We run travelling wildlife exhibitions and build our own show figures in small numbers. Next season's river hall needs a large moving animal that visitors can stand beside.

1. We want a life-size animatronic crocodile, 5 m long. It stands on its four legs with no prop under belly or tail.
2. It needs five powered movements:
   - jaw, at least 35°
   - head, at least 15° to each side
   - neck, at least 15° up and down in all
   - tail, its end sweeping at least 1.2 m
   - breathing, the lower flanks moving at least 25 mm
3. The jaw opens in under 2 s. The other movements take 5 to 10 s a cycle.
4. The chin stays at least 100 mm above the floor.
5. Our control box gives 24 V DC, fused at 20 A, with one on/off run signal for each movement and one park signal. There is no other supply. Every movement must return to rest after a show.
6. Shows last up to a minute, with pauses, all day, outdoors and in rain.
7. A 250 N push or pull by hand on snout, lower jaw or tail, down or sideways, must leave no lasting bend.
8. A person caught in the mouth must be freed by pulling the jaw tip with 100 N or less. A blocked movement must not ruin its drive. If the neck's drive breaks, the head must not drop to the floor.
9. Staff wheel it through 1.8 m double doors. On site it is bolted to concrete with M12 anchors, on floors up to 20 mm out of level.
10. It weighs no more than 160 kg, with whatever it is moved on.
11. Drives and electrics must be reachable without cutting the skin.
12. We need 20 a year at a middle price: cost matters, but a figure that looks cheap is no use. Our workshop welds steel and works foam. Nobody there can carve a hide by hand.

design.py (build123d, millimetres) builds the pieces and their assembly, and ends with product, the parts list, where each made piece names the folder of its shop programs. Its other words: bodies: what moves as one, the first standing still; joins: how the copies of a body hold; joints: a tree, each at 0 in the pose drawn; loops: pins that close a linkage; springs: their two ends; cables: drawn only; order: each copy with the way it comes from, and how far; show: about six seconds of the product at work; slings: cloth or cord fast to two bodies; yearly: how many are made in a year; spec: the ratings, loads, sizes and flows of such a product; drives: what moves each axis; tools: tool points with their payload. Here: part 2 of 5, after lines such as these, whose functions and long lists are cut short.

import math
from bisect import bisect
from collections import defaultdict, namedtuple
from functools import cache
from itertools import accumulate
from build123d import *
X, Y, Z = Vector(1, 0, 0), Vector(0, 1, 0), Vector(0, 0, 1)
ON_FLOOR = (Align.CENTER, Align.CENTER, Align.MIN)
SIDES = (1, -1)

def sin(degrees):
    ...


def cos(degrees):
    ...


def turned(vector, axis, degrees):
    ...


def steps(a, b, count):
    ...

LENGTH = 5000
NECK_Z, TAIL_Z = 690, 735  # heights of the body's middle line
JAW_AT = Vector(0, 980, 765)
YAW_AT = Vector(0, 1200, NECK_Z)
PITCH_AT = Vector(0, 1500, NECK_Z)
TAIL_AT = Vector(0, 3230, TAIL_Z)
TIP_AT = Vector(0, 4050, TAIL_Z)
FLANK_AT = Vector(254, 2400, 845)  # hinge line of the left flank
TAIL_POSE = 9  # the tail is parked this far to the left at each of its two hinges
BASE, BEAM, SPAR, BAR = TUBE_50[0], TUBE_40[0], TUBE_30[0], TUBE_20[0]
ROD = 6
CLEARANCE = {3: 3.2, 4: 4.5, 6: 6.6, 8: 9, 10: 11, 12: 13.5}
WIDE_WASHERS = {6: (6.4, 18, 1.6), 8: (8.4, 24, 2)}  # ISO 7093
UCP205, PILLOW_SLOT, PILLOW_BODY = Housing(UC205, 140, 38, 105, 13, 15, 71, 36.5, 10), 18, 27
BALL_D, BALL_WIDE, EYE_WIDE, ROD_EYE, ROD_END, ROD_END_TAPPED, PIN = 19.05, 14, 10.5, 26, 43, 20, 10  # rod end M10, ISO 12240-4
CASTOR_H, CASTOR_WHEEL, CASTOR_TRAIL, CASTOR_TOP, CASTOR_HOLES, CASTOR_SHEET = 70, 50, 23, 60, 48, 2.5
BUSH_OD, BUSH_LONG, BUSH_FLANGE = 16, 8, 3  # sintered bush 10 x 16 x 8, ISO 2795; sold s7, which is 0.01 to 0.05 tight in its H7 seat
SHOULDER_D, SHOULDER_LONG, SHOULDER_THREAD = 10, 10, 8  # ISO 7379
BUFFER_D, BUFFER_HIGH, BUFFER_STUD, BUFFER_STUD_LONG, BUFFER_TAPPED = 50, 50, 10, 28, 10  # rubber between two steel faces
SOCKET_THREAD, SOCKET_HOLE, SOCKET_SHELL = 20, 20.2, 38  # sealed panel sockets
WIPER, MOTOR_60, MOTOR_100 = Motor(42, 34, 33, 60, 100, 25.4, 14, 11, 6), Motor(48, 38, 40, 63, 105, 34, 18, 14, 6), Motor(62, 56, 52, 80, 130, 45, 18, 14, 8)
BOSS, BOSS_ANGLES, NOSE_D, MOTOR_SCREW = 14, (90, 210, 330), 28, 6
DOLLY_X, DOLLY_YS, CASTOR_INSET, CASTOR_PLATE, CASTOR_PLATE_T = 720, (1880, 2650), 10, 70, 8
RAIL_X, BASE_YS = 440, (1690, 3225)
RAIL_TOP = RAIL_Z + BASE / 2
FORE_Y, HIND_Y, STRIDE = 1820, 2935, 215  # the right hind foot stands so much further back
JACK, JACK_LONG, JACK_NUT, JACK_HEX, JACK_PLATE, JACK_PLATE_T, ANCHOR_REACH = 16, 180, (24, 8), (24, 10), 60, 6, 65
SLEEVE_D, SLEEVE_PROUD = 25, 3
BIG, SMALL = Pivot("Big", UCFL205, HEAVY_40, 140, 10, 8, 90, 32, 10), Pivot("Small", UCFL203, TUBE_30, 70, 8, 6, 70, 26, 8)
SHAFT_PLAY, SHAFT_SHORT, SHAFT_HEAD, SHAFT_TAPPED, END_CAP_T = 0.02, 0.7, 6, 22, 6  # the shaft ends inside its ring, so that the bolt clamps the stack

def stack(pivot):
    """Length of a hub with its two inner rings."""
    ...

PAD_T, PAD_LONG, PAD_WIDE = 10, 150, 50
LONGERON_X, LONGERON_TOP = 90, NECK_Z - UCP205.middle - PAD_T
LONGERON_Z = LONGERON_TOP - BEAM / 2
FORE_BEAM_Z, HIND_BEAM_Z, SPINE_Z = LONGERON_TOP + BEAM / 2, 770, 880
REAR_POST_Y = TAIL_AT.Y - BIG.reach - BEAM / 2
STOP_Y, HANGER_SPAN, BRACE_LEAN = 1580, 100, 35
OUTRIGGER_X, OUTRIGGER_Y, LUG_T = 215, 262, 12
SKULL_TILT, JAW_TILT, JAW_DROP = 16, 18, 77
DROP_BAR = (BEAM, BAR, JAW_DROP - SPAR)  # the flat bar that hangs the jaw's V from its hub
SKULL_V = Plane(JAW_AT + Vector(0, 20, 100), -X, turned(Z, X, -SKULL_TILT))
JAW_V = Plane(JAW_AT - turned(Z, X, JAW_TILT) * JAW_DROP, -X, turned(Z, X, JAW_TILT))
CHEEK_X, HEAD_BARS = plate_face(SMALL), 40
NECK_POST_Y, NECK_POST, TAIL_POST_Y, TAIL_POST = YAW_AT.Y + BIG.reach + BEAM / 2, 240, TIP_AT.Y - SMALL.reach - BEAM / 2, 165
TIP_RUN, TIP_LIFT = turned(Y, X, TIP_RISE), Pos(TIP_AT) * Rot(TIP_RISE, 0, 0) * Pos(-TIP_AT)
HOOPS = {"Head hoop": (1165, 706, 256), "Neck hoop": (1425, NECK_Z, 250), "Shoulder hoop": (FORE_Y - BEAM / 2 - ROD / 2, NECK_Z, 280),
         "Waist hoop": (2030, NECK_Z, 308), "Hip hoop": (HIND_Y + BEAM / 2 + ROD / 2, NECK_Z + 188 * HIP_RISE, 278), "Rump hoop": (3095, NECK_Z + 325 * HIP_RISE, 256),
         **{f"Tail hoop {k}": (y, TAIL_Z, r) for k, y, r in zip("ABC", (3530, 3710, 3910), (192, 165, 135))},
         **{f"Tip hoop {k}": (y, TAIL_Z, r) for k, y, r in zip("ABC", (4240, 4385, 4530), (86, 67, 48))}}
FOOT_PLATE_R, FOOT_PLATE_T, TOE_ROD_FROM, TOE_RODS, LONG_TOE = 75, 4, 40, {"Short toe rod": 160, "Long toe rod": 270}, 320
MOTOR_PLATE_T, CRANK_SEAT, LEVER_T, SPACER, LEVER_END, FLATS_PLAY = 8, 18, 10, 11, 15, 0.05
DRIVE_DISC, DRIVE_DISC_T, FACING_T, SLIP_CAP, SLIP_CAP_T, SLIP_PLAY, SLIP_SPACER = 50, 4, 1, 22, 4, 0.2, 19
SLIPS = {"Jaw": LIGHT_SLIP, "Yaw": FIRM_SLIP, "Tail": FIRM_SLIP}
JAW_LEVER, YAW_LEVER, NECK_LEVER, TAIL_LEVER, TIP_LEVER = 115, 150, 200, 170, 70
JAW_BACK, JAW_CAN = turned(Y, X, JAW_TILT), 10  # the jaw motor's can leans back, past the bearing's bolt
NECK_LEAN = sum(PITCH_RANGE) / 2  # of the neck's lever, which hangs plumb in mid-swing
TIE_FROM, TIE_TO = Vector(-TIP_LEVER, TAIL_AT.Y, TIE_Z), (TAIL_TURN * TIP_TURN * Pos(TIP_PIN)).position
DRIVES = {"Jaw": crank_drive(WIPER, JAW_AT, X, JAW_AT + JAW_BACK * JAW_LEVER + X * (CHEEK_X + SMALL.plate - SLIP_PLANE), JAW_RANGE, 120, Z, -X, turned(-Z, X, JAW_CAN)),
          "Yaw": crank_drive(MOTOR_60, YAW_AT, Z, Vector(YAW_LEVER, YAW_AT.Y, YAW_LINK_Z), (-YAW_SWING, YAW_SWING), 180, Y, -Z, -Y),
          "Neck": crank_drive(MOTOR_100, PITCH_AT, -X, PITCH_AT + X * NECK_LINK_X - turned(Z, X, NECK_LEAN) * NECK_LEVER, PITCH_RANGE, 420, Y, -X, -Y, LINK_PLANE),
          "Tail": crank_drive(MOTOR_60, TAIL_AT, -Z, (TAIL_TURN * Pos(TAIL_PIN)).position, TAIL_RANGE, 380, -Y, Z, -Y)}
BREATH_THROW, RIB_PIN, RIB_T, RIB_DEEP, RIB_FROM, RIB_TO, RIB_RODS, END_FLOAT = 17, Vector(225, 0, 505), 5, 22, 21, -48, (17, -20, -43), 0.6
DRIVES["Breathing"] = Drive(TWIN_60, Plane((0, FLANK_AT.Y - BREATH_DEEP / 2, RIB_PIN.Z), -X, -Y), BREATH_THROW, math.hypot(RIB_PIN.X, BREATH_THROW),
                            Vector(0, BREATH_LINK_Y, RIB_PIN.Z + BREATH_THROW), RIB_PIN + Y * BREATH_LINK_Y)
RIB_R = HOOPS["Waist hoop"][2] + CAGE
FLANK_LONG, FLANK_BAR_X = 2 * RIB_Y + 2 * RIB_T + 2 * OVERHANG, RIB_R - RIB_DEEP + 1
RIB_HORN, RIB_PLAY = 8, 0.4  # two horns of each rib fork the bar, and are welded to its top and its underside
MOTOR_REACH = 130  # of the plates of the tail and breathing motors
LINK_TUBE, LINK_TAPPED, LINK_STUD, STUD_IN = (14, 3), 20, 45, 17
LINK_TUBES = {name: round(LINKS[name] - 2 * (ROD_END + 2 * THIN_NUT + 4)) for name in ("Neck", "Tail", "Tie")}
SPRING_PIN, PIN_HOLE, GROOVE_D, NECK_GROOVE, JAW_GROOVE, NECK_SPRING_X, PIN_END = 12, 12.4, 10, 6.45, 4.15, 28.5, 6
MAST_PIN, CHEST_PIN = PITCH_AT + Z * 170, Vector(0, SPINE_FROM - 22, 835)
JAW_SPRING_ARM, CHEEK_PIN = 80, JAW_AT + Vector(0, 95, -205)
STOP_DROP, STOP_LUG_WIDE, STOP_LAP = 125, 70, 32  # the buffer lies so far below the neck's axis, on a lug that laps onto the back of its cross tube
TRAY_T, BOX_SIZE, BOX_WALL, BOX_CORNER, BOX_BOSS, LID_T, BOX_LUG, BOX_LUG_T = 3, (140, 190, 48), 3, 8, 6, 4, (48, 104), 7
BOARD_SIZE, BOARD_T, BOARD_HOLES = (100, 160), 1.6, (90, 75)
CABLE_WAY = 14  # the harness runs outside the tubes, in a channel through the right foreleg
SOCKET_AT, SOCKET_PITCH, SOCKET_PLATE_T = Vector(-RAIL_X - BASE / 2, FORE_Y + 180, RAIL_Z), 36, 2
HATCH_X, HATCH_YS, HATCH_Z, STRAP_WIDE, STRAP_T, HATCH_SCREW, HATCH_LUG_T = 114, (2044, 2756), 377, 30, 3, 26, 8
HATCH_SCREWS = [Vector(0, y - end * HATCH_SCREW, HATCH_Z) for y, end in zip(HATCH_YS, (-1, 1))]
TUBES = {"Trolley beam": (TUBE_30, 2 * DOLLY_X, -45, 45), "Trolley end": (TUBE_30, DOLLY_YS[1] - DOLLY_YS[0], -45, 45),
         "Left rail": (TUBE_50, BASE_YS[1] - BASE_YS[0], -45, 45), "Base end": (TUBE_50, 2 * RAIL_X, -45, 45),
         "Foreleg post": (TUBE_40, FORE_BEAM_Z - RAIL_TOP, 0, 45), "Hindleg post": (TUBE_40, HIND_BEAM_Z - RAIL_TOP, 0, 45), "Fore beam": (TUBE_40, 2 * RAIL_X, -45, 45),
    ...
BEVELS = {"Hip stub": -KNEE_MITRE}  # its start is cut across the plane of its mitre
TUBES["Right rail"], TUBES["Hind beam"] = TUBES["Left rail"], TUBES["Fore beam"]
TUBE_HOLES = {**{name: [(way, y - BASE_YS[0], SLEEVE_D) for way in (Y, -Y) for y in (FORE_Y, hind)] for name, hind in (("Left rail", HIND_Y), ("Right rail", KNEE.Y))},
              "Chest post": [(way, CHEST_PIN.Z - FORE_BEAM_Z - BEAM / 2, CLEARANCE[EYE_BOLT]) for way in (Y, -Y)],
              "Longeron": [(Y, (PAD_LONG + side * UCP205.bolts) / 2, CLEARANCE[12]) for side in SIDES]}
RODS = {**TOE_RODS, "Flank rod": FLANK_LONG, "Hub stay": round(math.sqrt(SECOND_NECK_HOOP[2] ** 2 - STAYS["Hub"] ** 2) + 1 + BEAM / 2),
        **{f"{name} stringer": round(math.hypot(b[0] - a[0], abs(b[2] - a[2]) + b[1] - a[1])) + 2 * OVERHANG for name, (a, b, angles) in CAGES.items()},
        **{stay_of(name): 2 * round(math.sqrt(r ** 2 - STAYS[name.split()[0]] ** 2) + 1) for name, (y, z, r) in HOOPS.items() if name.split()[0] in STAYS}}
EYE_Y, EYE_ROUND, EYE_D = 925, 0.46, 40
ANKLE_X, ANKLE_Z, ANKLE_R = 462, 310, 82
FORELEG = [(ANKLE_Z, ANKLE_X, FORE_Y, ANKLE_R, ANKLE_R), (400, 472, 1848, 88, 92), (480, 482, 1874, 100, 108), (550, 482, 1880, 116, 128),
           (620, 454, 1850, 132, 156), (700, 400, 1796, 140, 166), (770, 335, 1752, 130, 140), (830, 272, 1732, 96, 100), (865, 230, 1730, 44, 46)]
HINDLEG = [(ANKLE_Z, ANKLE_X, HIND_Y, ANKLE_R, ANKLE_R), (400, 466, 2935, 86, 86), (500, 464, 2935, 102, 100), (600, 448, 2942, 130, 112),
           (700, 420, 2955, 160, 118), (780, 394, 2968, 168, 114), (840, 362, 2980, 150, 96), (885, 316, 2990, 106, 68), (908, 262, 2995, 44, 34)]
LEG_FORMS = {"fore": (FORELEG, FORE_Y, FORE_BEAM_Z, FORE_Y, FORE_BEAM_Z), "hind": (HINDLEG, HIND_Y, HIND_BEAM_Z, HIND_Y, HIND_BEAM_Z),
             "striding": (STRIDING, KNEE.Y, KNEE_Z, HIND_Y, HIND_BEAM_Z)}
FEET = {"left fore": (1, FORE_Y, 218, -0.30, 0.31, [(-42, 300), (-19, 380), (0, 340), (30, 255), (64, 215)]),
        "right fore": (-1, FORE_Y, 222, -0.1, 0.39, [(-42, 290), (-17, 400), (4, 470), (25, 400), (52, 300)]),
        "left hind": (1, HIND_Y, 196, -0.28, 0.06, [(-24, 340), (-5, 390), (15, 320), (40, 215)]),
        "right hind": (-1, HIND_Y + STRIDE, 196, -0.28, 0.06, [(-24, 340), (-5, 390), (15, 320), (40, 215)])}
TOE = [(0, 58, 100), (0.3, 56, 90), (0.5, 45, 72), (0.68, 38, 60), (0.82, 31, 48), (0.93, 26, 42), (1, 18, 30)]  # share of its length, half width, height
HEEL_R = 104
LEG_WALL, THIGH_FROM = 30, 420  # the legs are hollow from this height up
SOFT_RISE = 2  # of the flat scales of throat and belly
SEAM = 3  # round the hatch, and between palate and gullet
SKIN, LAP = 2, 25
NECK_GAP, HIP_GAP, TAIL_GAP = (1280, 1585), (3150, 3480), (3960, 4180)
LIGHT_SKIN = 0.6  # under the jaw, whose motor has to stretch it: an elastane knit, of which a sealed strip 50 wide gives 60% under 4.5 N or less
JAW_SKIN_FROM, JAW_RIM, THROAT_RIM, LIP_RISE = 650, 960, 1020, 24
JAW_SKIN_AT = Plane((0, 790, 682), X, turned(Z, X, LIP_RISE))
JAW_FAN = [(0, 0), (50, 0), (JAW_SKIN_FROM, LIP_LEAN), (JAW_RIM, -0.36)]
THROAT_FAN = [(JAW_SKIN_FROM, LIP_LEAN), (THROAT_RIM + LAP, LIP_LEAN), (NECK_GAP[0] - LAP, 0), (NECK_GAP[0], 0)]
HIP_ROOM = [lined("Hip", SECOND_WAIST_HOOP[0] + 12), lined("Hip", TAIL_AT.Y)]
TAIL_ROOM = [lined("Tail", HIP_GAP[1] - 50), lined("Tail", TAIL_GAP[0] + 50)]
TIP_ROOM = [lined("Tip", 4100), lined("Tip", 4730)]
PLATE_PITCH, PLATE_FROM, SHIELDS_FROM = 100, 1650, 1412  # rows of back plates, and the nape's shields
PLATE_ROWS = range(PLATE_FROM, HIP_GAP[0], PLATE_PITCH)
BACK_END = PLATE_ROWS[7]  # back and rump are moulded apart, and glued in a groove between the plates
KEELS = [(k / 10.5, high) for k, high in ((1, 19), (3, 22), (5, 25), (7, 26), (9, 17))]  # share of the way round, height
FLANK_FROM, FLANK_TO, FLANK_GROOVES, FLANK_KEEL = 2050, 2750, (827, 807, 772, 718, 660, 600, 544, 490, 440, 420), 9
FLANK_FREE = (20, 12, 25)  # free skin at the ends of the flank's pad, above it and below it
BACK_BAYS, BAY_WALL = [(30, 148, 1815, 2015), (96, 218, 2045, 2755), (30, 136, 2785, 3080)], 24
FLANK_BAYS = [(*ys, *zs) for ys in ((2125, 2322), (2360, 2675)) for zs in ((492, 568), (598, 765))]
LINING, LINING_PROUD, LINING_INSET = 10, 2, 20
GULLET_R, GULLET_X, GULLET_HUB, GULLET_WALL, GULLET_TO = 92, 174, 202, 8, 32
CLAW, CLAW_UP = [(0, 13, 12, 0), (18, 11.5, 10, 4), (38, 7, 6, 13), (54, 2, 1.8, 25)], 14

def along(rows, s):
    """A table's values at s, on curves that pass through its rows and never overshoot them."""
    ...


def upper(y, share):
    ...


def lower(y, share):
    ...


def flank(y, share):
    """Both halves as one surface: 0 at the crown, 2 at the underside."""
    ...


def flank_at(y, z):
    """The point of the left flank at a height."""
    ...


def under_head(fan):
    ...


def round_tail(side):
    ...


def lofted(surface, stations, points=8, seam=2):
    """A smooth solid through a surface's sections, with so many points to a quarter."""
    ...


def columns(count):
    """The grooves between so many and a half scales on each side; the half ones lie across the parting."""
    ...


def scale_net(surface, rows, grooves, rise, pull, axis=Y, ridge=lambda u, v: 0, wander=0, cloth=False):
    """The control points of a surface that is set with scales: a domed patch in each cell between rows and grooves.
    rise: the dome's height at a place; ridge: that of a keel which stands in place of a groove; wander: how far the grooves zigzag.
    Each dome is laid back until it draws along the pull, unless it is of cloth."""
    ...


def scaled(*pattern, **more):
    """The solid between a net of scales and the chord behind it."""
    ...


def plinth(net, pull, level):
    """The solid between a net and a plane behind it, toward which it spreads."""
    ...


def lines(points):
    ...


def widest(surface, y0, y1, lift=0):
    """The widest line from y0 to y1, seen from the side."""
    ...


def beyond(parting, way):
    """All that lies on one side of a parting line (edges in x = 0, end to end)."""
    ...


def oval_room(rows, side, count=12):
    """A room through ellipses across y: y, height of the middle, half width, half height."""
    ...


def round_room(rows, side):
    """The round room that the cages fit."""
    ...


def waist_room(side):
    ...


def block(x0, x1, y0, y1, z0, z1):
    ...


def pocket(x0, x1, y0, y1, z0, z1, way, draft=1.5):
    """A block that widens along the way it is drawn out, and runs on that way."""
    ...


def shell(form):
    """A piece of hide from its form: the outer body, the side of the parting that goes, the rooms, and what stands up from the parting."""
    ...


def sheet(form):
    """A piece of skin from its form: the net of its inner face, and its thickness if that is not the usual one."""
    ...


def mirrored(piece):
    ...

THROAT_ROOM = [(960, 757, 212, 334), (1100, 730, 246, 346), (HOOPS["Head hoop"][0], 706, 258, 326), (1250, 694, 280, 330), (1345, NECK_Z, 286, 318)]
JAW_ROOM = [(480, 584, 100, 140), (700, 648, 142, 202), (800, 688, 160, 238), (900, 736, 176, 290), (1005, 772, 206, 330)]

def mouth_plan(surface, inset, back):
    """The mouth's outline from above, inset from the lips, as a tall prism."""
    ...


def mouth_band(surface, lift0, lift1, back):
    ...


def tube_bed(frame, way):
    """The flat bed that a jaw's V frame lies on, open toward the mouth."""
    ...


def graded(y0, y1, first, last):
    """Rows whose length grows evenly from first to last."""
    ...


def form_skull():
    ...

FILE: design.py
@cache
def form_jaw():
    rows = [0, 6, 20, *graded(50, JAW_SKIN_FROM, 38, 54), *steps(JAW_SKIN_FROM, JAW_RIM, 4)[1:]]
    body = scaled(under_head(JAW_FAN), rows, columns(6), lambda u, v: (1.7 + u / 520) * (20 < u < JAW_SKIN_FROM), -Z, wander=0.02)
    rebate = mouth_plan(lower, LINING_INSET, JAW_AT.Y - 60) & mouth_band(lower, LINING_PROUD - LINING, 30, JAW_AT.Y)
    knobs = []  # the bumpy edge of the jaw
    for y in steps(70, 830, 17):
        for side in (1, -1):
            p, run = lower(y, side), lower(y + 12, side) - lower(y - 12, side)
            knobs.append(Solid.make_wedge(34, 12 if y < 620 else 6, 13, 13, 4, 21, 9, Plane(p - X * (side * 10) - Z * 3 - run.normalized() * 17 - run.cross(Z).normalized() * 6.5, run, run.cross(Z))))
    return dict(pull=-Z, body=body, open=beyond([widest(lower, 0, JAW_AT.Y)], Z), rooms=[oval_room(JAW_ROOM, -1, 7), tube_bed(JAW_V, 1), rebate], proud=knobs)


@cache
def form_throat():
    """The two jowls, and the bridge between them."""
    first, last = THROAT_RIM + LAP, NECK_GAP[0] - LAP
    body = scaled(under_head(THROAT_FAN), [THROAT_RIM, *steps(first, last, 4), NECK_GAP[0]], columns(10), lambda u, v: 3 * v * (first < u < last), -Z, wander=0.012)
    return dict(pull=-Z, body=body, open=beyond([widest(upper, 1000, 1350)], Z), rooms=[oval_room(THROAT_ROOM, -1, 7)])


@cache
def form_palate():
    back = JAW_AT.Y - GULLET_R - SEAM + 2
    body = mouth_plan(upper, LINING_INSET + 1, back) & mouth_band(upper, -LINING_PROUD, 40, JAW_AT.Y)
    return dict(pull=-Z, body=body, open=beyond([widest(upper, 0, JAW_AT.Y + 20, LINING - LINING_PROUD)], Z))


@cache
def form_tongue():
    back = JAW_AT.Y - GULLET_R + 20
    sizes = [(230, 8, 5), (270, 36, 12), (400, 66, 18), (520, 82, 16), (620, 86, 9), (690, 64, 5), (730, 20, 4)]

    def ridge(y, share):
        wide, high = along(sizes, y)
        return Vector(wide * math.sin(share * math.pi / 2), y, lower(y, 1).Z + high * math.cos(share * math.pi / 2))

    body = (mouth_plan(lower, LINING_INSET + 1, back) & mouth_band(lower, -40, LINING_PROUD, JAW_AT.Y - 20)).fuse(lofted(ridge, steps(sizes[0][0], sizes[-1][0], 14), 3))
    return dict(pull=Z, body=body, open=beyond([widest(lower, 0, JAW_AT.Y + 20, LINING_PROUD - LINING)], -Z))


def drum(less):
    """A drum about the jaw's hinge, with pointed ends."""
    corners = [JAW_AT + Vector(side * (x - less), r) for side in SIDES for x, r in ((GULLET_HUB, 0), (GULLET_X, GULLET_R - less))[::side]]
    return Solid.revolve(Face(Wire.make_polygon(corners)), 360, Axis(JAW_AT, X))


@cache
def form_gullet():
    """The back of the mouth with its two cheek webs; it stands on the tongue and turns with the jaw, up into the skull."""
    lip = widest(lower, 0, JAW_AT.Y, LINING_PROUD).trim(0.6, 0.995)
    corner, rim = JAW_AT + Z * (GULLET_R / 3), JAW_AT + turned(-Y, X, -GULLET_TO) * GULLET_R
    return dict(pull=-Y, body=drum(0), open=beyond([lip, *lines([lip @ 1, corner - Y * 8, rim * 2 - corner])], Y), rooms=[drum(GULLET_WALL)])


# ---------------------------------------------------------------- hide: trunk and tail
def half_form(side, body, y0, y1, rooms):
    """The upper or lower half of a length of hide."""
    return dict(pull=Z * side, body=body, open=beyond([widest(upper, y0, y1)], Z * -side), rooms=rooms)


def under_leg(point):
    """Whether a leg covers this point of the body, or nearly."""
    for rows in (FORELEG, HINDLEG):
        x, y, rx, ry = along(rows, min(max(point.Z - 35 * (point.Z > 760), rows[0][0]), rows[-1][0]))
        if point.Z < rows[-1][0] + 45 and math.hypot((point.X - x) / (rx + 25), (point.Y - y) / (ry + 50)) < 1:
            return True
    return False


def flank_window(ends=0, above=0, below=0):
    """The opening under the skin of the left flank, less a margin."""
    first, last, draft = FLANK_FROM + LAP + ends, FLANK_TO - LAP - ends, 4 * (not ends)
    top, foot = FLANK_GROOVES[1] - above, FLANK_GROOVES[-2] + below
    outline = Wire.make_polygon([(0, first, top), (0, last, top), (0, last + draft, NECK_Z), (0, last, foot), (0, first, foot), (0, first - draft, NECK_Z)])
    return Solid.extrude(Face(outline).translate(X * 100), X * 400)


def keel(y, share):
    """The keels of the back plates."""
    return next((high for at, high in KEELS if abs(share - at) < 0.01), 0) * (PLATE_FROM < y < HIP_GAP[0] - LAP and not under_leg(upper(y, min(share + 0.05, 1))))


def bay(prism):
    """A pocket that ends a wall's thickness under the hide."""
    def surface(y, share):
        point = flank(y, share)
        return point - (point - Vector(0, y, NECK_Z)).normalized() * BAY_WALL

    box = prism.bounding_box()
    return lofted(surface, steps(box.min.Y - 20, box.max.Y + 20, 5), 6, -1) & prism


@cache
def form_trunk(side, start=NECK_GAP[1], end=HIP_GAP[0]):
    surface, first, last = upper if side > 0 else lower, NECK_GAP[1] + LAP, HIP_GAP[0] - LAP
    bare = lambda y, v: not (FLANK_FROM < y < FLANK_TO and FLANK_GROOVES[-1] - LAP < surface(y, v).Z < FLANK_GROOVES[0])
    rise = lambda y, v: (6.5 if side > 0 else SOFT_RISE) * (first < y < last and bare(y, v) and not under_leg(surface(y, v)))
    rows = [y for y in (NECK_GAP[1], first, *PLATE_ROWS, last, HIP_GAP[0]) if start <= y <= end]
    body = scaled(surface, rows, columns(10 if side > 0 else 7), rise, Z * side, ridge=lambda y, v: keel(y, v) * (side > 0 and bare(y, v)))
    y, z = (HIND_Y, HIND_BEAM_Z) if side > 0 else (FORE_Y, FORE_BEAM_Z)
    notch = pocket(-500, 500, y - BEAM / 2 - 1, y + BEAM / 2 + 1 + CABLE_WAY * (side < 0), z - BEAM / 2, z + BEAM / 2, Z * -side)
    rooms = [flank_window(), *(bay(pocket(*size, NECK_Z, 1060, -Z)) for size in BACK_BAYS if side > 0)]
    if side < 0:
        body = body.cut(pocket(-HATCH_X, HATCH_X, *HATCH_YS, HATCH_Z, HATCH_Z + 40, -Z))
    return half_form(side, body, 1550, 3200, [round_room(HIP_ROOM, side), waist_room(side), notch, *rooms, *(room.mirror(Plane.YZ) for room in rooms)])


@cache
def form_hatch():
    """It comes off with two screws, and the body breathes by its seam."""
    rows = [y for y in PLATE_ROWS if HATCH_YS[0] - PLATE_PITCH < y < HATCH_YS[1] + PLATE_PITCH]
    plan = pocket(SEAM - HATCH_X, HATCH_X - SEAM, HATCH_YS[0] + SEAM, HATCH_YS[1] - SEAM, HATCH_Z - 60, HATCH_Z, Z)
    wells = [Solid.make_cone(WIDE_WASHERS[6][1] / 2 + 1, WIDE_WASHERS[6][1] / 2 + 3, 60, Plane(at + Z, z_dir=-Z)) for at in HATCH_SCREWS]
    body = (scaled(lower, rows, columns(7), lambda y, v: SOFT_RISE, -Z) & plan).cut(*wells)
    return dict(pull=-Z, body=body, open=block(-200, 200, rows[0], rows[-1], HATCH_Z, NECK_Z + 100))


@cache
def form_flank():
    """The pad that lifts a flank's skin."""
    body = plinth(skin_flank()["net"], X, 150) & flank_window(*FLANK_FREE)
    return dict(pull=X, body=body, open=block(-600, 160, 1900, 2900, 200, 1200), rooms=[waist_room(1), *(bay(pocket(200, 400, *size, -X)) for size in FLANK_BAYS)])


def crests(y, share):
    """The tail's two crests, with a row of low keels on each side of them."""
    return 10 * (0.1 < share < 0.2 and y < 3800) + 19 * (0.4 < share < 0.5) + 7 * (0.7 < share < 0.8)


@cache
def form_tail(side):
    first, last = HIP_GAP[1] + LAP, TAIL_GAP[0] - LAP
    body = scaled(round_tail(side), [HIP_GAP[1], *steps(first, last, 5), TAIL_GAP[0]], columns(6), lambda y, v: (5 if side > 0 else SOFT_RISE) * (first < y < last), Z * side,
                  ridge=lambda y, v: crests(y, v) * (side > 0 and first < y < last))
    return half_form(side, body, 3450, 4000, [round_room(TAIL_ROOM, side)])


@cache
def form_tip(side):
    first = TAIL_GAP[1] + LAP
    ridge = lambda y, v: (side > 0) * (20 * (first < y < 4400 and 0.2 < v < 0.3) + (24 - (y - 4400) / 36) * (4400 < y < 4930 and v < 0.1))  # two crests run into one
    body = scaled(round_tail(side), [TAIL_GAP[1], *graded(first, 4930, 78, 52), 4975, LENGTH], columns(3), lambda y, v: (3.5 if side > 0 else SOFT_RISE) * (first < y < 4930), Z * side, ridge=ridge)
    return half_form(side, body, 4150, LENGTH, [round_room(TIP_ROOM, side).moved(TIP_LIFT)])


# ---------------------------------------------------------------- hide: skins over the joints
def span_net(surface, side, rows, count, rise, ridge=lambda y, v: 0):
    """The upper or lower skin across a gap, with a smooth lap at each end and a smooth strip along each side."""
    first, last = rows[0], rows[-1]
    free = lambda high: lambda y, v: high(y, v) * (first < y < last and v < count / (count + 0.5))
    return scale_net(surface, [first - LAP, *rows, last + LAP], [-1, *columns(count)[1:-1], 1], free(rise), Z * side, ridge=free(ridge), cloth=True)


def sleeve(top, underside):
    """A skin that goes all round; it narrows to the rear."""
    return dict(pull=Y, net=[[*above, *below[-2:0:-1], above[0]] for above, below in zip(top, underside)])


@cache
def skin_jaw():
    """Long wrinkles run down the throat; the hems are level."""
    surface = lambda u, share: JAW_SKIN_AT.to_local_coords(under_head(THROAT_FAN)(u, share))
    hemmed = lambda u, share: surface(u, share) - Z * (surface(u, math.copysign(1, share)).Z * share ** 8)
    return dict(pull=-Z, thick=LIGHT_SKIN, net=span_net(hemmed, -1, steps(JAW_SKIN_FROM + LAP, THROAT_RIM, 4), 10, lambda u, v: 2 + 4 * cos(90 * v)))


@cache
def skin_neck():
    """Three rows of knobs behind the skull, then the great shields of the nape, with small scutes down the sides and soft folds below."""
    def ridge(y, v):
        knob, shield = round(8.5 * v) % 2 == (1324 < y < 1368), 0.1 < v < 0.15 or 0.33 < v < 0.38
        return 8 * knob if y < SHIELDS_FROM else 16 * shield + 9 * (v > 0.55)

    rows = [*steps(NECK_GAP[0], SHIELDS_FROM, 3), PITCH_AT.Y, NECK_GAP[1]]
    return sleeve(span_net(upper, 1, rows, 8, lambda y, v: 3, ridge), span_net(lower, -1, rows, 10, lambda y, v: 1 + 3 * cos(90 * v)))


@cache
def skin_tail(gap):
    """It bends evenly into the tail's pose."""
    hinge, rows, count, tall = (TAIL_AT, steps(*gap, 4), 6, 1) if gap == HIP_GAP else (TIP_AT, steps(*gap, 3), 4, 0.75)
    bent = lambda side: lambda u, share: hinge + turned(round_tail(side)(u, share) - hinge, Z, -TAIL_POSE * min(max((u - gap[0]) / (gap[1] - gap[0]), 0), 1))
    return sleeve(span_net(bent(1), 1, rows, count, lambda y, v: 5, lambda y, v: tall * crests(y, v)), span_net(bent(-1), -1, rows, count, lambda y, v: SOFT_RISE))


@cache
def skin_flank():
    first, last = FLANK_FROM + LAP, FLANK_TO - LAP
    free = lambda y, z: first < y < last and FLANK_GROOVES[-2] < z < FLANK_GROOVES[1]
    rows = [FLANK_FROM, first, *(y for y in PLATE_ROWS if first < y < last), last, FLANK_TO]
    return dict(pull=X, net=scale_net(flank_at, rows, FLANK_GROOVES, lambda y, z: SOFT_RISE * free(y, z), X, ridge=lambda y, z: FLANK_KEEL * (z == FLANK_GROOVES[2] and free(y, z))))


# ---------------------------------------------------------------- hide: legs and feet
@cache
def form_leg(leg, way):
    """The front (way -1) or rear half of a leg, drawn on the left, closed round its post and beam."""
    rows, post_y, post_top, beam_y, beam_z = LEG_FORMS[leg]

    def surface(z, share):
        x, y, rx, ry = along(rows, z)
        return Vector(x + rx * math.sin(share * math.pi / 2), y + way * ry * math.cos(share * math.pi / 2), z)

    def hollow(angle, share):
        z = THIGH_FROM + (top - LEG_WALL - THIGH_FROM) * (1 + sin(angle)) / 2
        x, y, rx, ry = along(rows, z)
        full = min(1, 1.4 * cos(angle))
        return Vector(x + (rx - 1.3 * LEG_WALL) * full * sin(90 * share), y + way * (ry - LEG_WALL) * full * cos(90 * share), z)

    top = rows[-1][0]
    stations = [*steps(ANKLE_Z, top - 70, 16), top - 40, top - 18, top - 5, top]
    body = scaled(surface, stations, columns(5), lambda z, v: 3 * (z < top - 18), Y * way, Z)
    trunk = lofted(flank, steps(beam_y - 300, beam_y + 300, 8), seam=3)
    parting = Edge.make_spline([Vector(0, along(rows, z)[1], z) for z in stations])
    rooms = [pocket(RAIL_X - BEAM / 2 - 1, RAIL_X + BEAM / 2 + 1, post_y - BEAM / 2, post_y + BEAM / 2, ANKLE_Z - 20, post_top + BEAM / 2 + 1, Y * -way),
             pocket(200, RAIL_X, beam_y - BEAM / 2, beam_y + BEAM / 2, beam_z - BEAM / 2 - 1, beam_z + BEAM / 2 + 1, Y * -way), lofted(hollow, steps(-75, 45, 10), 4)]
    if leg == "fore":  # the harness's channel
        rooms += [pocket(RAIL_X + BEAM / 2, RAIL_X + BEAM / 2 + 3 * CABLE_WAY, post_y, post_y + BEAM / 2 + CABLE_WAY, ANKLE_Z - 20, beam_z, Y * -way),
                  pocket(200, RAIL_X + BEAM, beam_y, beam_y + BEAM / 2 + CABLE_WAY, beam_z - 2 * BEAM, beam_z + CABLE_WAY, Y * -way)]
    cavity_side = (way > 0) == (leg == "fore")
    return dict(pull=Y * way, body=body.cut(trunk) if cavity_side else body, open=beyond([parting], Y * -way), rooms=rooms if cavity_side else [*rooms, trunk])


def sole(foot):
    side, y, z, outward, rear = FEET[foot][:-1]
    return Plane((side * ANKLE_X, y, z), (1, 0, side * outward), (-side * outward, -rear, 1))


def on_sole(foot, dx, dy):
    normal = sole(foot).z_dir
    return Vector(dx, dy, -(normal.X * dx + normal.Y * dy) / normal.Z)


def toe_runs(foot):
    """From the ankle to the end of each toe, along the sole."""
    side, toes = FEET[foot][0], FEET[foot][-1]
    return [on_sole(foot, side * long * math.sin(math.radians(heading)), -long * math.cos(math.radians(heading))) for heading, long in toes]


def toe_rod(run):
    return list(TOE_RODS)[run.length >= LONG_TOE]


def toe_groove(foot, run):
    """The bed of a toe's rod, open to the sole."""
    plane = Plane(sole(foot).origin, run, sole(foot).z_dir)
    rim = lambda grow, z: Wire.make_polygon([plane.from_local_coords((x, side * (ROD / 2 + grow), z)) for x, side in
                                             ((TOE_ROD_FROM - 2 * grow, -1), (TOE_ROD_FROM + RODS[toe_rod(run)] + 2 * grow, -1),
                                              (TOE_ROD_FROM + RODS[toe_rod(run)] + 2 * grow, 1), (TOE_ROD_FROM - 2 * grow, 1))])
    return Solid.make_loft([rim(0.2, ROD), rim(3.2, -1)], True)


def ankle(x, y):
    return Solid.make_cone(HEEL_R, ANKLE_R, ANKLE_Z - RAIL_TOP, Plane((x, y, RAIL_TOP), Y, Z))


@cache
def form_foot(foot):
    start, post = sole(foot).origin, FEET[foot][0] * RAIL_X
    x, y = start.X, start.Y
    body = ankle(x, y)
    for k, run in enumerate(toe_runs(foot)):
        ahead = Vector(run.X, run.Y).normalized()
        beside = on_sole(foot, -ahead.Y, ahead.X)

        def surface(u, share):
            wide, high = along(TOE, u)
            return start + run * u + beside * (wide * math.sin(share * math.pi / 2)) + Z * (high * math.cos(share * math.pi / 2))

        rings = steps(0.4, 1, round(run.length * 0.6 / 38))
        body = body.fuse(scaled(surface, [0.05 + 0.01 * k, 0.24, *rings], [-1.3, -0.6, 0.6, 1.3], lambda u, v: 4 * (u > 0.4 and v < 0.5), Z, ahead))
    body = body.cut(block(x - 400, x + 400, y, y + 400, 0, 500), block(x - 400, x + 400, y - 600, y + 1, ANKLE_Z, 500))
    under = Solid.make_box(1600, 1600, 500, sole(foot).shift_origin(sole(foot).from_local_coords((-800, -800))).offset(-500))
    notch = pocket(post - BEAM / 2, post + BEAM / 2, y - BEAM / 2, y + BEAM, ANKLE_Z + 1, ANKLE_Z + 2, -Z, 0.6)
    return dict(pull=Z, body=body, open=under, rooms=[notch, *(toe_groove(foot, run) for run in toe_runs(foot))])


@cache
def form_heel():
    reach = ANKLE_X - RAIL_X + BEAM / 2
    body = ankle(0, 0).cut(block(-200, 200, -200, 0, 0, 500))
    return dict(pull=Z, body=body, open=block(-200, 200, -200, 200, 0, RAIL_TOP), rooms=[pocket(-reach, reach, -BEAM, BEAM / 2, ANKLE_Z + 1, ANKLE_Z + 2, -Z, 0.8)])


# each piece of hide: its form, that form's arguments, and whether it is the mirror image
LEGS = {f"{name} {half}": (form_leg, (leg, way), name.startswith("Right")) for half, way in (("front", -1), ("rear", 1))
        for name, leg in (("Left foreleg", "fore"), ("Right foreleg", "fore"), ("Left hindleg", "hind"), ("Right hindleg", "striding"))}
FORMS = {"Skull": (form_skull, (), False), "Jaw hide": (form_jaw, (), False), "Throat": (form_throat, (), False), "Palate": (form_palate, (), False),
         "Tongue": (form_tongue, (), False), "Gullet": (form_gullet, (), False),
         "Back": (form_trunk, (1, NECK_GAP[1], BACK_END), False), "Rump": (form_trunk, (1, BACK_END), False), "Belly": (form_trunk, (-1,), False),
         "Left flank": (form_flank, (), False), "Right flank": (form_flank, (), True),
         "Tail top": (form_tail, (1,), False), "Tail underside": (form_tail, (-1,), False), "Tip top": (form_tip, (1,), False), "Tip underside": (form_tip, (-1,), False),
         "Left forefoot": (form_foot, ("left fore",), False), "Right forefoot": (form_foot, ("right fore",), False), "Left hind foot": (form_foot, ("left hind",), False),
         "Right hind foot": (form_foot, ("right hind",), False), "Hatch": (form_hatch, (), False), "Heel": (form_heel, (), False), **LEGS}
SKINS = {"Jaw skin": (skin_jaw, (), False), "Neck skin": (skin_neck, (), False), "Hip skin": (skin_tail, (HIP_GAP,), False), "Tail skin": (skin_tail, (TAIL_GAP,), False),
         "Left flank skin": (skin_flank, (), False), "Right flank skin": (skin_flank, (), True)}


@cache
def built(builder, form, arguments):
    return builder(form(*arguments))


def hide(name):
    form, arguments, other_hand = (FORMS | SKINS)[name]
    piece = built(sheet if name in SKINS else shell, form, arguments)
    return mirrored(piece) if other_hand else piece


def make_skull():
    return hide("Skull")


def make_jaw_hide():
    return hide("Jaw hide")


def make_throat():
    return hide("Throat")


def make_palate():
    return hide("Palate")


def make_tongue():
    return hide("Tongue")


def make_gullet():
    return hide("Gullet")


def make_neck_skin():
    return hide("Neck skin")


def make_jaw_skin():
    return hide("Jaw skin")


def make_left_flank_skin():
    return hide("Left flank skin")


def make_right_flank_skin():
    return hide("Right flank skin")


def make_hip_skin():
    return hide("Hip skin")


def make_tail_skin():
    return hide("Tail skin")


def make_back():
    return hide("Back")


def make_rump():
    return hide("Rump")


def make_belly():
    return hide("Belly")


def make_left_flank():
    return hide("Left flank")


def make_right_flank():
    return hide("Right flank")


def make_tail_top():
    return hide("Tail top")


def make_tail_underside():
    return hide("Tail underside")


def make_tip_top():
    return hide("Tip top")


def make_tip_underside():
    return hide("Tip underside")


def make_left_forefoot():
    return hide("Left forefoot")


def make_right_forefoot():
    return hide("Right forefoot")


def make_left_hind_foot():
    return hide("Left hind foot")


def make_right_hind_foot():
    return hide("Right hind foot")


def make_hatch():
    return hide("Hatch")


def make_heel():
    return hide("Heel")


def make_left_foreleg_front():
    return hide("Left foreleg front")


def make_right_foreleg_front():
    return hide("Right foreleg front")


def make_left_hindleg_front():
    return hide("Left hindleg front")


def make_right_hindleg_front():
    return hide("Right hindleg front")


def make_left_foreleg_rear():
    return hide("Left foreleg rear")


def make_right_foreleg_rear():
    return hide("Right foreleg rear")


def make_left_hindleg_rear():
    return hide("Left hindleg rear")


def make_right_hindleg_rear():
    return hide("Right hindleg rear")


def make_claw():
    with BuildPart() as claw:
        for out, wide, high, drop in CLAW:
            with BuildSketch(Plane((0, out, -drop), X, Y)):
                Ellipse(wide, high)
        loft()
    return claw.part


def make_eye():
    with BuildPart() as eye:
        with Locations((0, 0, -EYE_D / 4)):
            Sphere(math.hypot(EYE_D / 2, EYE_D / 4))
        split(bisect_by=Plane.XY)
    return eye.part


# ---------------------------------------------------------------- sawn tube and rod
def sawn(name):
    """A square tube along z from the cut list; a mitre tips its cut about y."""
    (size, wall), long, start, end = TUBES[name]
    with BuildPart() as tube:
        with BuildSketch(Plane.XY.offset(-size)):
            RectangleRounded(size, size, 2 * wall)
            RectangleRounded(size - 2 * wall, size - 2 * wall, wall, mode=Mode.SUBTRACT)
        extrude(amount=long + 2 * size)
        split(bisect_by=Plane((0, 0, 0), z_dir=(-math.tan(math.radians(start)), -math.tan(math.radians(BEVELS.get(name, 0))), 1)))
        split(bisect_by=Plane((0, 0, long), z_dir=(sin(end), 0, -cos(end))))
        for way, z, d in TUBE_HOLES.get(name, []):
            with Locations(Plane(Z * z - way * (size / 2), z_dir=way)):
                Cylinder(d / 2, 3 * wall, mode=Mode.SUBTRACT)
    return tube.part


def make_jaw_drop():
    with BuildPart() as bar:
        Box(*DROP_BAR, align=ON_FLOOR)
    return bar.part


def make_foot_sleeve():
    """Welded through both walls of a rail, and tapped for a levelling foot."""
    with BuildPart() as sleeve:
        Cylinder(SLEEVE_D / 2, BASE + 2 * SLEEVE_PROUD, align=ON_FLOOR)
        Hole(JACK / 2)
    return sleeve.part


def link_tube(name):
    """Tapped M10 at both ends."""
    (d, wall), long, pilot = LINK_TUBE, LINK_TUBES[name], LINK_TAPPED + 5
    end = [(PIN / 2, 0), (PIN / 2, LINK_TAPPED), (0.425 * PIN, LINK_TAPPED), (0.425 * PIN, pilot), (d / 2 - wall, pilot + 0.15)]
    return revolved([(d / 2, 0), *end, *((r, long - z) for r, z in end[::-1]), (d / 2, long)])


def make_neck_link_tube():
    return link_tube("Neck")


def make_tail_link_tube():
    return link_tube("Tail")


def make_tie_link_tube():
    return link_tube("Tie")


def rod(name):
    with BuildPart() as piece:
        Cylinder(ROD / 2, RODS[name])
    return piece.part


def hoop(name):
    with BuildPart() as piece:
        Torus(HOOPS[name][2], ROD / 2)
    return piece.part


def make_trolley_beam():
    return sawn("Trolley beam")


def make_trolley_end():
    return sawn("Trolley end")


def make_left_rail():
    return sawn("Left rail")


def make_base_end():
    return sawn("Base end")


def make_foreleg_post():
    return sawn("Foreleg post")


def make_hindleg_post():
    return sawn("Hindleg post")


def make_fore_beam():
    return sawn("Fore beam")


def make_longeron():
    return sawn("Longeron")


def make_cross_tube():
    return sawn("Cross tube")


def make_spine():
    return sawn("Spine")


def make_chest_post():
    return sawn("Chest post")


def make_hip_post():
    return sawn("Hip post")


def make_spine_post():
    return sawn("Spine post")


def make_rear_post():
    return sawn("Rear post")


def make_truss_brace():
    return sawn("Truss brace")


def make_outrigger():
    return sawn("Outrigger")


def make_flank_bar():
    return sawn("Flank bar")


def make_big_hub():
    return sawn("Big hub")


def make_small_hub():
    return sawn("Small hub")


def make_neck_post():
    return sawn("Neck post")


def make_neck_tube():
    return sawn("Neck tube")


def make_head_bar():
    return sawn("Head bar")


def make_v_root():
    return sawn("V root")


def make_v_side():
    return sawn("V side")


def make_v_nose():
    return sawn("V nose")


def make_v_rear_brace():
    return sawn("V rear brace")


def make_v_front_brace():
    return sawn("V front brace")


def make_tail_spine():
    return sawn("Tail spine")


def make_tail_post():
    return sawn("Tail post")


def make_tip_spine():
    return sawn("Tip spine")


def make_shank_post():
    return sawn("Shank post")


def make_thigh_tube():
    return sawn("Thigh tube")


def make_hip_stub():
    return sawn("Hip stub")


def make_right_rail():
    return sawn("Right rail")


def make_hind_beam():
    return sawn("Hind beam")


def make_head_hoop():
    return hoop("Head hoop")


def make_neck_hoop():
    return hoop("Neck hoop")


def make_shoulder_hoop():
    return hoop("Shoulder hoop")


def make_waist_hoop():
    return hoop("Waist hoop")


def make_hip_hoop():
    return hoop("Hip hoop")


def make_rump_hoop():
    return hoop("Rump hoop")


def make_tail_hoop_a():
    return hoop("Tail hoop A")


def make_tail_hoop_b():
    return hoop("Tail hoop B")


def make_tail_hoop_c():
    return hoop("Tail hoop C")


def make_tip_hoop_a():
    return hoop("Tip hoop A")


def make_tip_hoop_b():
    return hoop("Tip hoop B")


def make_tip_hoop_c():
    return hoop("Tip hoop C")


def make_short_toe_rod():
    return rod("Short toe rod")


def make_long_toe_rod():
    return rod("Long toe rod")


def make_flank_rod():
    return rod("Flank rod")


def make_neck_stringer():
    return rod("Neck stringer")


def make_chest_stringer():
    return rod("Chest stringer")


def make_waist_stringer():
    return rod("Waist stringer")


def make_hip_stringer():
    return rod("Hip stringer")


def make_tail_stringer():
    return rod("Tail stringer")


def make_tip_stringer():
    return rod("Tip stringer")


def make_head_stay():
    return rod("Head stay")


def make_neck_stay():
    return rod("Neck stay")


def make_hub_stay():
    return rod("Hub stay")


def make_waist_stay():
    return rod("Waist stay")


def make_rump_stay():
    return rod("Rump stay")


def make_tail_stay_a():
    return rod("Tail stay A")


def make_tail_stay_b():
    return rod("Tail stay B")


def make_tail_stay_c():
    return rod("Tail stay C")


def make_tip_stay_a():
    return rod("Tip stay A")


def make_tip_stay_b():
    return rod("Tip stay B")


def make_tip_stay_c():
    return rod("Tip stay C")


# ---------------------------------------------------------------- laser-cut plates
def outline(circles, corners=()):
    """The taut outline round circles (x, y, radius) and corners, of true arcs and straights."""
    discs = [*circles, *((x, y, 0) for x, y in corners)]
    reach = lambda disc, a: disc[0] * math.cos(a) + disc[1] * math.sin(a) + disc[2]
    tangents = []
    for p in discs:
        for q in discs:
            apart = math.dist(p[:2], q[:2])
            if apart > abs(p[2] - q[2]):
                a = math.atan2(q[1] - p[1], q[0] - p[0]) - math.acos((p[2] - q[2]) / apart)
                if all(reach(other, a) < reach(p, a) + 1e-6 for other in discs):
                    tangents.append((a % math.tau, p, q))
    tangents.sort()
    on = lambda disc, a: Vector(disc[0] + disc[2] * math.cos(a), disc[1] + disc[2] * math.sin(a))
    edges = []
    for (a, p, q), (b, _, _) in zip(tangents, tangents[1:] + tangents[:1]):
        edges.append(Edge.make_line(on(p, a), on(q, a)))
        if q[2]:
            edges.append(Edge.make_three_point_arc(on(q, a), on(q, a + (b - a) % math.tau / 2), on(q, b)))
    return Face(Wire(edges))


def plate(shape, thick, holes=()):
    """A flat piece with round holes (x, y, diameter); tapped holes are drawn at the thread's size."""
    with BuildPart() as piece:
        extrude(shape, amount=thick, dir=Z)
        for x, y, d in holes:
            with Locations((x, y)):
                Hole(d / 2)
    return piece.part


def rounded(long, wide, radius=5):
    with BuildSketch() as shape:
        RectangleRounded(long, wide, radius)
    return shape.sketch


def bosses(motor):
    return [(motor.bosses * cos(a), motor.bosses * sin(a)) for a in BOSS_ANGLES]


def motor_holes(motor, at=(0, 0), turn=0):
    """The nose's hole and the three screws' of a motor whose can points so many degrees round."""
    return [(*at, NOSE_D + 1), *((at[0] + motor.bosses * cos(a + turn), at[1] + motor.bosses * sin(a + turn), CLEARANCE[MOTOR_SCREW]) for a in BOSS_ANGLES)]


def bearing_holes(pivot):
    return [(0, 0, pivot.unit.insert.bore + 15), *((side * pivot.unit.bolts / 2, 0, CLEARANCE[pivot.unit.bolt]) for side in SIDES)]


def make_castor_plate():
    return plate(rounded(CASTOR_PLATE, CASTOR_PLATE), CASTOR_PLATE_T, [(a * CASTOR_HOLES / 2, b * CASTOR_HOLES / 2, 6) for a in SIDES for b in SIDES])


def make_foot_plate():
    with BuildSketch() as shape:
        Circle(FOOT_PLATE_R)
        split(bisect_by=Plane.XZ)
    return plate(shape.sketch, FOOT_PLATE_T)


def make_pillow_pad():
    return plate(rounded(PAD_LONG, PAD_WIDE), PAD_T, [(side * UCP205.bolts / 2, 0, UCP205.bolt) for side in SIDES])


def bearing_plate(pivot):
    """It carries a flange bearing, and its end at +x is welded to a post."""
    unit, root = pivot.unit, BEAM / 2 - 3
    ear = (unit.length - unit.bolts) / 2 + 5
    return plate(outline([(0, 0, unit.width / 2 + 4), (-unit.bolts / 2, 0, ear), (unit.bolts / 2, 0, ear)], [(pivot.reach, root), (pivot.reach, -root)]), pivot.plate, bearing_holes(pivot))


def make_big_bearing_plate():
    return bearing_plate(BIG)


def make_small_bearing_plate():
    return bearing_plate(SMALL)


def side_view(point, origin):
    return point.Y - origin.Y, point.Z - origin.Z


def cheek(top, foot, holes):
    """A side plate of the head about the jaw's hinge, x to the rear; it has a seat for the skull's V frame."""
    rear, low = YAW_AT.Y - BEAM / 2 - JAW_AT.Y + 1, YAW_AT.Z - HEAD_BARS - SPAR / 2 - JAW_AT.Z - 6
    with BuildSketch() as shape:
        Polygon((-64, -16), (0, -40), *foot, (rear - 42, low), (rear, low), (rear, -10), *top, (10, 100), (-10, 55), (-64, 16), align=None)
        fillet(shape.vertices(), 8)
        with Locations(Location(side_view(SKULL_V.origin, JAW_AT), -SKULL_TILT) * Pos(SPAR / 2, -SPAR / 2)):
            Rectangle(3 * BAR, 3 * BAR, align=(Align.MAX, Align.MIN), mode=Mode.SUBTRACT)
    return plate(shape.sketch, SMALL.plate, [*bearing_holes(SMALL), *holes])

def make_left_cheek():
    u, v = side_view(DRIVES["Jaw"].mount.origin, JAW_AT)
    return cheek([(u + 40, v + 8), (u + 18, v + 38), (u - 22, v + 38), (44, 108)], [(64, -40)], [*motor_holes(WIPER, (u, v), 90 + JAW_CAN), (124, -8, 84), (56, 56, 40)])


def make_right_cheek():
    u, v = side_view(CHEEK_PIN, JAW_AT)
    return cheek([(48, 108)], [(u - 20, -40), (u - 16, v - 16), (u + 16, v - 16)], [(u, v, PIN_HOLE), (120, -12, 64), (120, -95, 50), (50, 52, 40)])


def make_motor_plate():
    half = MOTOR_60.bosses + 10
    return plate(outline([(0, 0, half)], [(side * (half - 6), -MOTOR_REACH) for side in SIDES]), MOTOR_PLATE_T, motor_holes(MOTOR_60))


def make_yaw_motor_plate():
    mount = DRIVES["Yaw"].mount
    root = [tuple(mount.to_local_coords(Vector(BEAM / 2, NECK_POST_Y + side * BEAM / 2, 0)))[:2] for side in SIDES]
    return plate(outline([(0, 0, MOTOR_60.bosses + 12)], root), MOTOR_PLATE_T, motor_holes(MOTOR_60))


def make_neck_motor_plate():
    top = LONGERON_Z - BEAM / 2 - DRIVES["Neck"].mount.origin.Z
    return plate(outline([(0, 0, MOTOR_100.bosses + 12)], [(side * (HANGER_SPAN + BEAM) / 2, top) for side in SIDES]), MOTOR_PLATE_T, motor_holes(MOTOR_100))


def lever(reach, hub):
    """It is welded to a face of its hub, whose axis is the origin."""
    return plate(outline([(reach, 0, LEVER_END)], [(hub / 2, side * (hub / 2 - 2)) for side in SIDES]), LEVER_T, [(reach, 0, PIN)])


def make_jaw_lever():
    """Its heel reaches down the drop bar."""
    with BuildSketch() as shape:
        add(outline([(JAW_LEVER, 0, LEVER_END)], [(BAR / 2, 2 - SPAR / 2), (BAR / 2, JAW_DROP - BAR)]))
        Rectangle(SPAR, SPAR + 2, mode=Mode.SUBTRACT)
    return plate(shape.sketch, LEVER_T, [(JAW_LEVER, 0, PIN), (JAW_SPRING_ARM, 0, PIN_HOLE)])


def make_yaw_lever():
    return lever(YAW_LEVER, BEAM)


def make_tail_lever():
    return lever(TAIL_LEVER, BEAM)


def make_tip_lever():
    return lever(TIP_LEVER, SPAR)


def gusset(reach, root, hole, window, lean=0):
    """A lever that stands on the neck's tube and hub."""
    eye = reach * cos(lean), -reach * sin(lean)
    return plate(outline([(*eye, LEVER_END)], [(BEAM / 2, -BEAM / 2), (BEAM / 2, root)]), LEVER_T, [(*eye, hole), (BEAM / 2 + window, root / 4, window)])


def make_neck_lever():
    return gusset(NECK_LEVER, 120, PIN, 48, NECK_LEAN)


def make_spring_mast():
    return gusset((MAST_PIN - PITCH_AT).length, 100, PIN_HOLE, 38)


def make_stop_lug():
    top = LONGERON_Z - BEAM / 2 + STOP_LAP - PITCH_AT.Z + STOP_DROP
    return plate(outline([(0, 0, BUFFER_D / 2 + 2)], [(side * STOP_LUG_WIDE / 2, top) for side in SIDES]), LEVER_T, [(0, 0, CLEARANCE[BUFFER_STUD])])


def make_tie_anchor():
    """It wraps a corner of the rear post, and is welded along two of its faces."""
    x, y, wrap = -TIE_FROM.X, REAR_POST_Y - TIE_FROM.Y, BEAM / 2 - 4
    with BuildSketch() as shape:
        add(outline([(0, 0, LEVER_END + 3)], [(x - BEAM - wrap, y - wrap), (x + wrap, y - wrap), (x + wrap, y + BEAM)]))
        with Locations((x - BEAM / 2, y + BEAM / 2)):
            Rectangle(2 * BEAM, 2 * BEAM, align=(Align.MIN, Align.MAX), mode=Mode.SUBTRACT)
    return plate(shape.sketch, LEVER_T, [(0, 0, PIN)])


def make_hinge_lug():
    return plate(outline([(0, 0, SPAR / 2 - 3)], [(-65, side * (SPAR / 2 - 3)) for side in SIDES]), LUG_T, [(0, 0, SHOULDER_THREAD)])


def flats(motor, play=0.0):
    with BuildSketch() as shape:
        Circle(motor.shaft / 2 + play)
        Rectangle(motor.flats + 2 * play, 2 * motor.shaft, mode=Mode.INTERSECT)
    return shape.sketch


def crank(name):
    """It sits on the two flats of its motor's shaft, or, if it slips, round them."""
    motor, throw = DRIVES[name].motor, DRIVES[name].throw
    if name in SLIPS:
        return plate(outline([(0, 0, DRIVE_DISC / 2), (throw, 0, LEVER_END)]), LEVER_T, [(0, 0, motor.shaft + SLIP_PLAY), (throw, 0, PIN)])
    return plate(outline([(0, 0, motor.shaft / 2 + 10), (throw, 0, LEVER_END)]) - flats(motor, FLATS_PLAY), LEVER_T, [(throw, 0, PIN)])


def drive_disc(motor):
    with BuildSketch() as shape:
        Circle(DRIVE_DISC / 2)
        add(flats(motor, FLATS_PLAY), mode=Mode.SUBTRACT)
    return plate(shape.sketch, DRIVE_DISC_T)


def make_drive_disc():
    return drive_disc(MOTOR_60)


def make_jaw_drive_disc():
    return drive_disc(WIPER)


def make_slip_cap():
    with BuildSketch() as shape:
        Circle(SLIP_CAP / 2)
    return plate(shape.sketch, SLIP_CAP_T, [(0, 0, CLEARANCE[MOTOR_60.thread])])


def make_jaw_crank():
    return crank("Jaw")


def make_yaw_crank():
    return crank("Yaw")


def make_neck_crank():
    return crank("Neck")


def make_tail_crank():
    return crank("Tail")


def make_breathing_crank():
    return crank("Breathing")


def round_body(angle, radius):
    """A point of a flank's rib, whose origin is the body's middle line."""
    return radius * cos(angle), radius * sin(angle)


def make_flank_rib():
    hinge, pin, inner = (FLANK_AT.X, FLANK_AT.Z - NECK_Z), (RIB_PIN.X, RIB_PIN.Z - NECK_Z), RIB_R - RIB_DEEP
    with BuildSketch() as shape:
        with BuildLine():
            CenterArc((0, 0), RIB_R, RIB_TO, RIB_FROM - RIB_TO)
            CenterArc((0, 0), inner, RIB_TO, RIB_FROM - RIB_TO)
            for angle in (RIB_FROM, RIB_TO):
                Line(round_body(angle, inner), round_body(angle, RIB_R))
        make_face()
        add(outline([(*hinge, BUSH_OD)], [round_body(RIB_FROM - 8, inner + 4), round_body(RIB_FROM - 1, RIB_R - 3)]))
        with Locations(pin):
            Circle(LEVER_END)
        with Locations((FLANK_BAR_X, 0)):  # seat of the bar
            Rectangle(BAR, BAR + 2 * RIB_HORN, align=(Align.MAX, Align.CENTER))
            Rectangle(BAR, BAR + RIB_PLAY, align=(Align.MAX, Align.CENTER), mode=Mode.SUBTRACT)
        for angle in RIB_RODS:  # notches for the rods
            with Locations(Location(round_body(angle, RIB_R), angle)):
                SlotCenterToCenter(ROD - 0.2, ROD + 0.2, mode=Mode.SUBTRACT)
    return plate(shape.sketch, RIB_T, [(*hinge, BUSH_OD), (*pin, PIN + 0.5)])


def board_holes():
    return [(side * BOARD_HOLES[0] / 2, row * BOARD_HOLES[1]) for side in SIDES for row in (-1, 0, 1)]


def corners(x, y):
    return [(a * x, b * y) for a in SIDES for b in SIDES]


def make_board_tray():
    return plate(rounded(2 * LONGERON_X, 2 * BOX_LUG[1] + 20), TRAY_T, [*((x, y, 4) for x, y in corners(*BOX_LUG)), *((0, side * 52, 90) for side in SIDES)])


def make_socket_plate():
    return plate(outline([(1.6 * SOCKET_PITCH, 0, 20)], [(0, side * 20) for side in SIDES]), SOCKET_PLATE_T, [((k + 0.6) * SOCKET_PITCH, 0, SOCKET_HOLE) for k in (0, 1)])


def make_hatch_lug():
    reach = HATCH_YS[0] + HATCH_SCREW - HOOPS["Waist hoop"][0] - ROD / 2
    return plate(outline([(0, 0, STRAP_WIDE / 2 - 3)], [(reach, side * STRAP_WIDE / 2) for side in SIDES]), HATCH_LUG_T, [(0, 0, 6)])


def make_hatch_strap():
    span = HATCH_YS[1] - HATCH_YS[0] - 2 * HATCH_SCREW
    return plate(rounded(STRAP_WIDE, span + STRAP_WIDE), STRAP_T, [(0, side * span / 2, CLEARANCE[8]) for side in SIDES])


def end_cap(pivot):
    """It bears on the inner ring at the tapped end of a shaft."""
    with BuildSketch() as shape:
        Circle(pivot.head / 2)
    return plate(shape.sketch, END_CAP_T, [(0, 0, CLEARANCE[pivot.thread])])


def make_big_end_cap():
    return end_cap(BIG)


def make_small_end_cap():
    return end_cap(SMALL)


def make_motor_board():
    return plate(rounded(*BOARD_SIZE, 3), BOARD_T, [(x, y, CLEARANCE[3]) for x, y in board_holes()])


# ---------------------------------------------------------------- turned pieces
EDGE, SPIGOT, BUSH_PLAY, SPIGOT_PLAY = 0.5, 10, 0.2, 0.6


def revolved(points):
    """A turned piece about z from its half section (radius, z)."""
    with BuildPart() as piece:
        with BuildSketch(Plane.XZ):
            Polygon(*points, align=None)
        revolve(axis=Axis.Z)
    return piece.part


def shaft(pivot):
    """Its head lies on z = 0; h7 in the bearing insert."""
    r, head, long, tap = (pivot.unit.insert.bore - SHAFT_PLAY) / 2, pivot.head / 2, stack(pivot) - SHAFT_SHORT, pivot.thread / 2
    return revolved([(0, -SHAFT_HEAD), (head - EDGE, -SHAFT_HEAD), (head, EDGE - SHAFT_HEAD), (head, -EDGE), (head - EDGE, 0), (r, 0), (r, long - 2 * EDGE), (r - 2 * EDGE, long),
                     (tap + EDGE, long), (tap, long - EDGE), (tap, long - SHAFT_TAPPED), (0.85 * tap, long - SHAFT_TAPPED), (0.85 * tap, long - SHAFT_TAPPED - 5),
                     (0, long - SHAFT_TAPPED - 5 - 0.51 * tap)])


def make_big_shaft():
    return shaft(BIG)


def make_small_shaft():
    return shaft(SMALL)
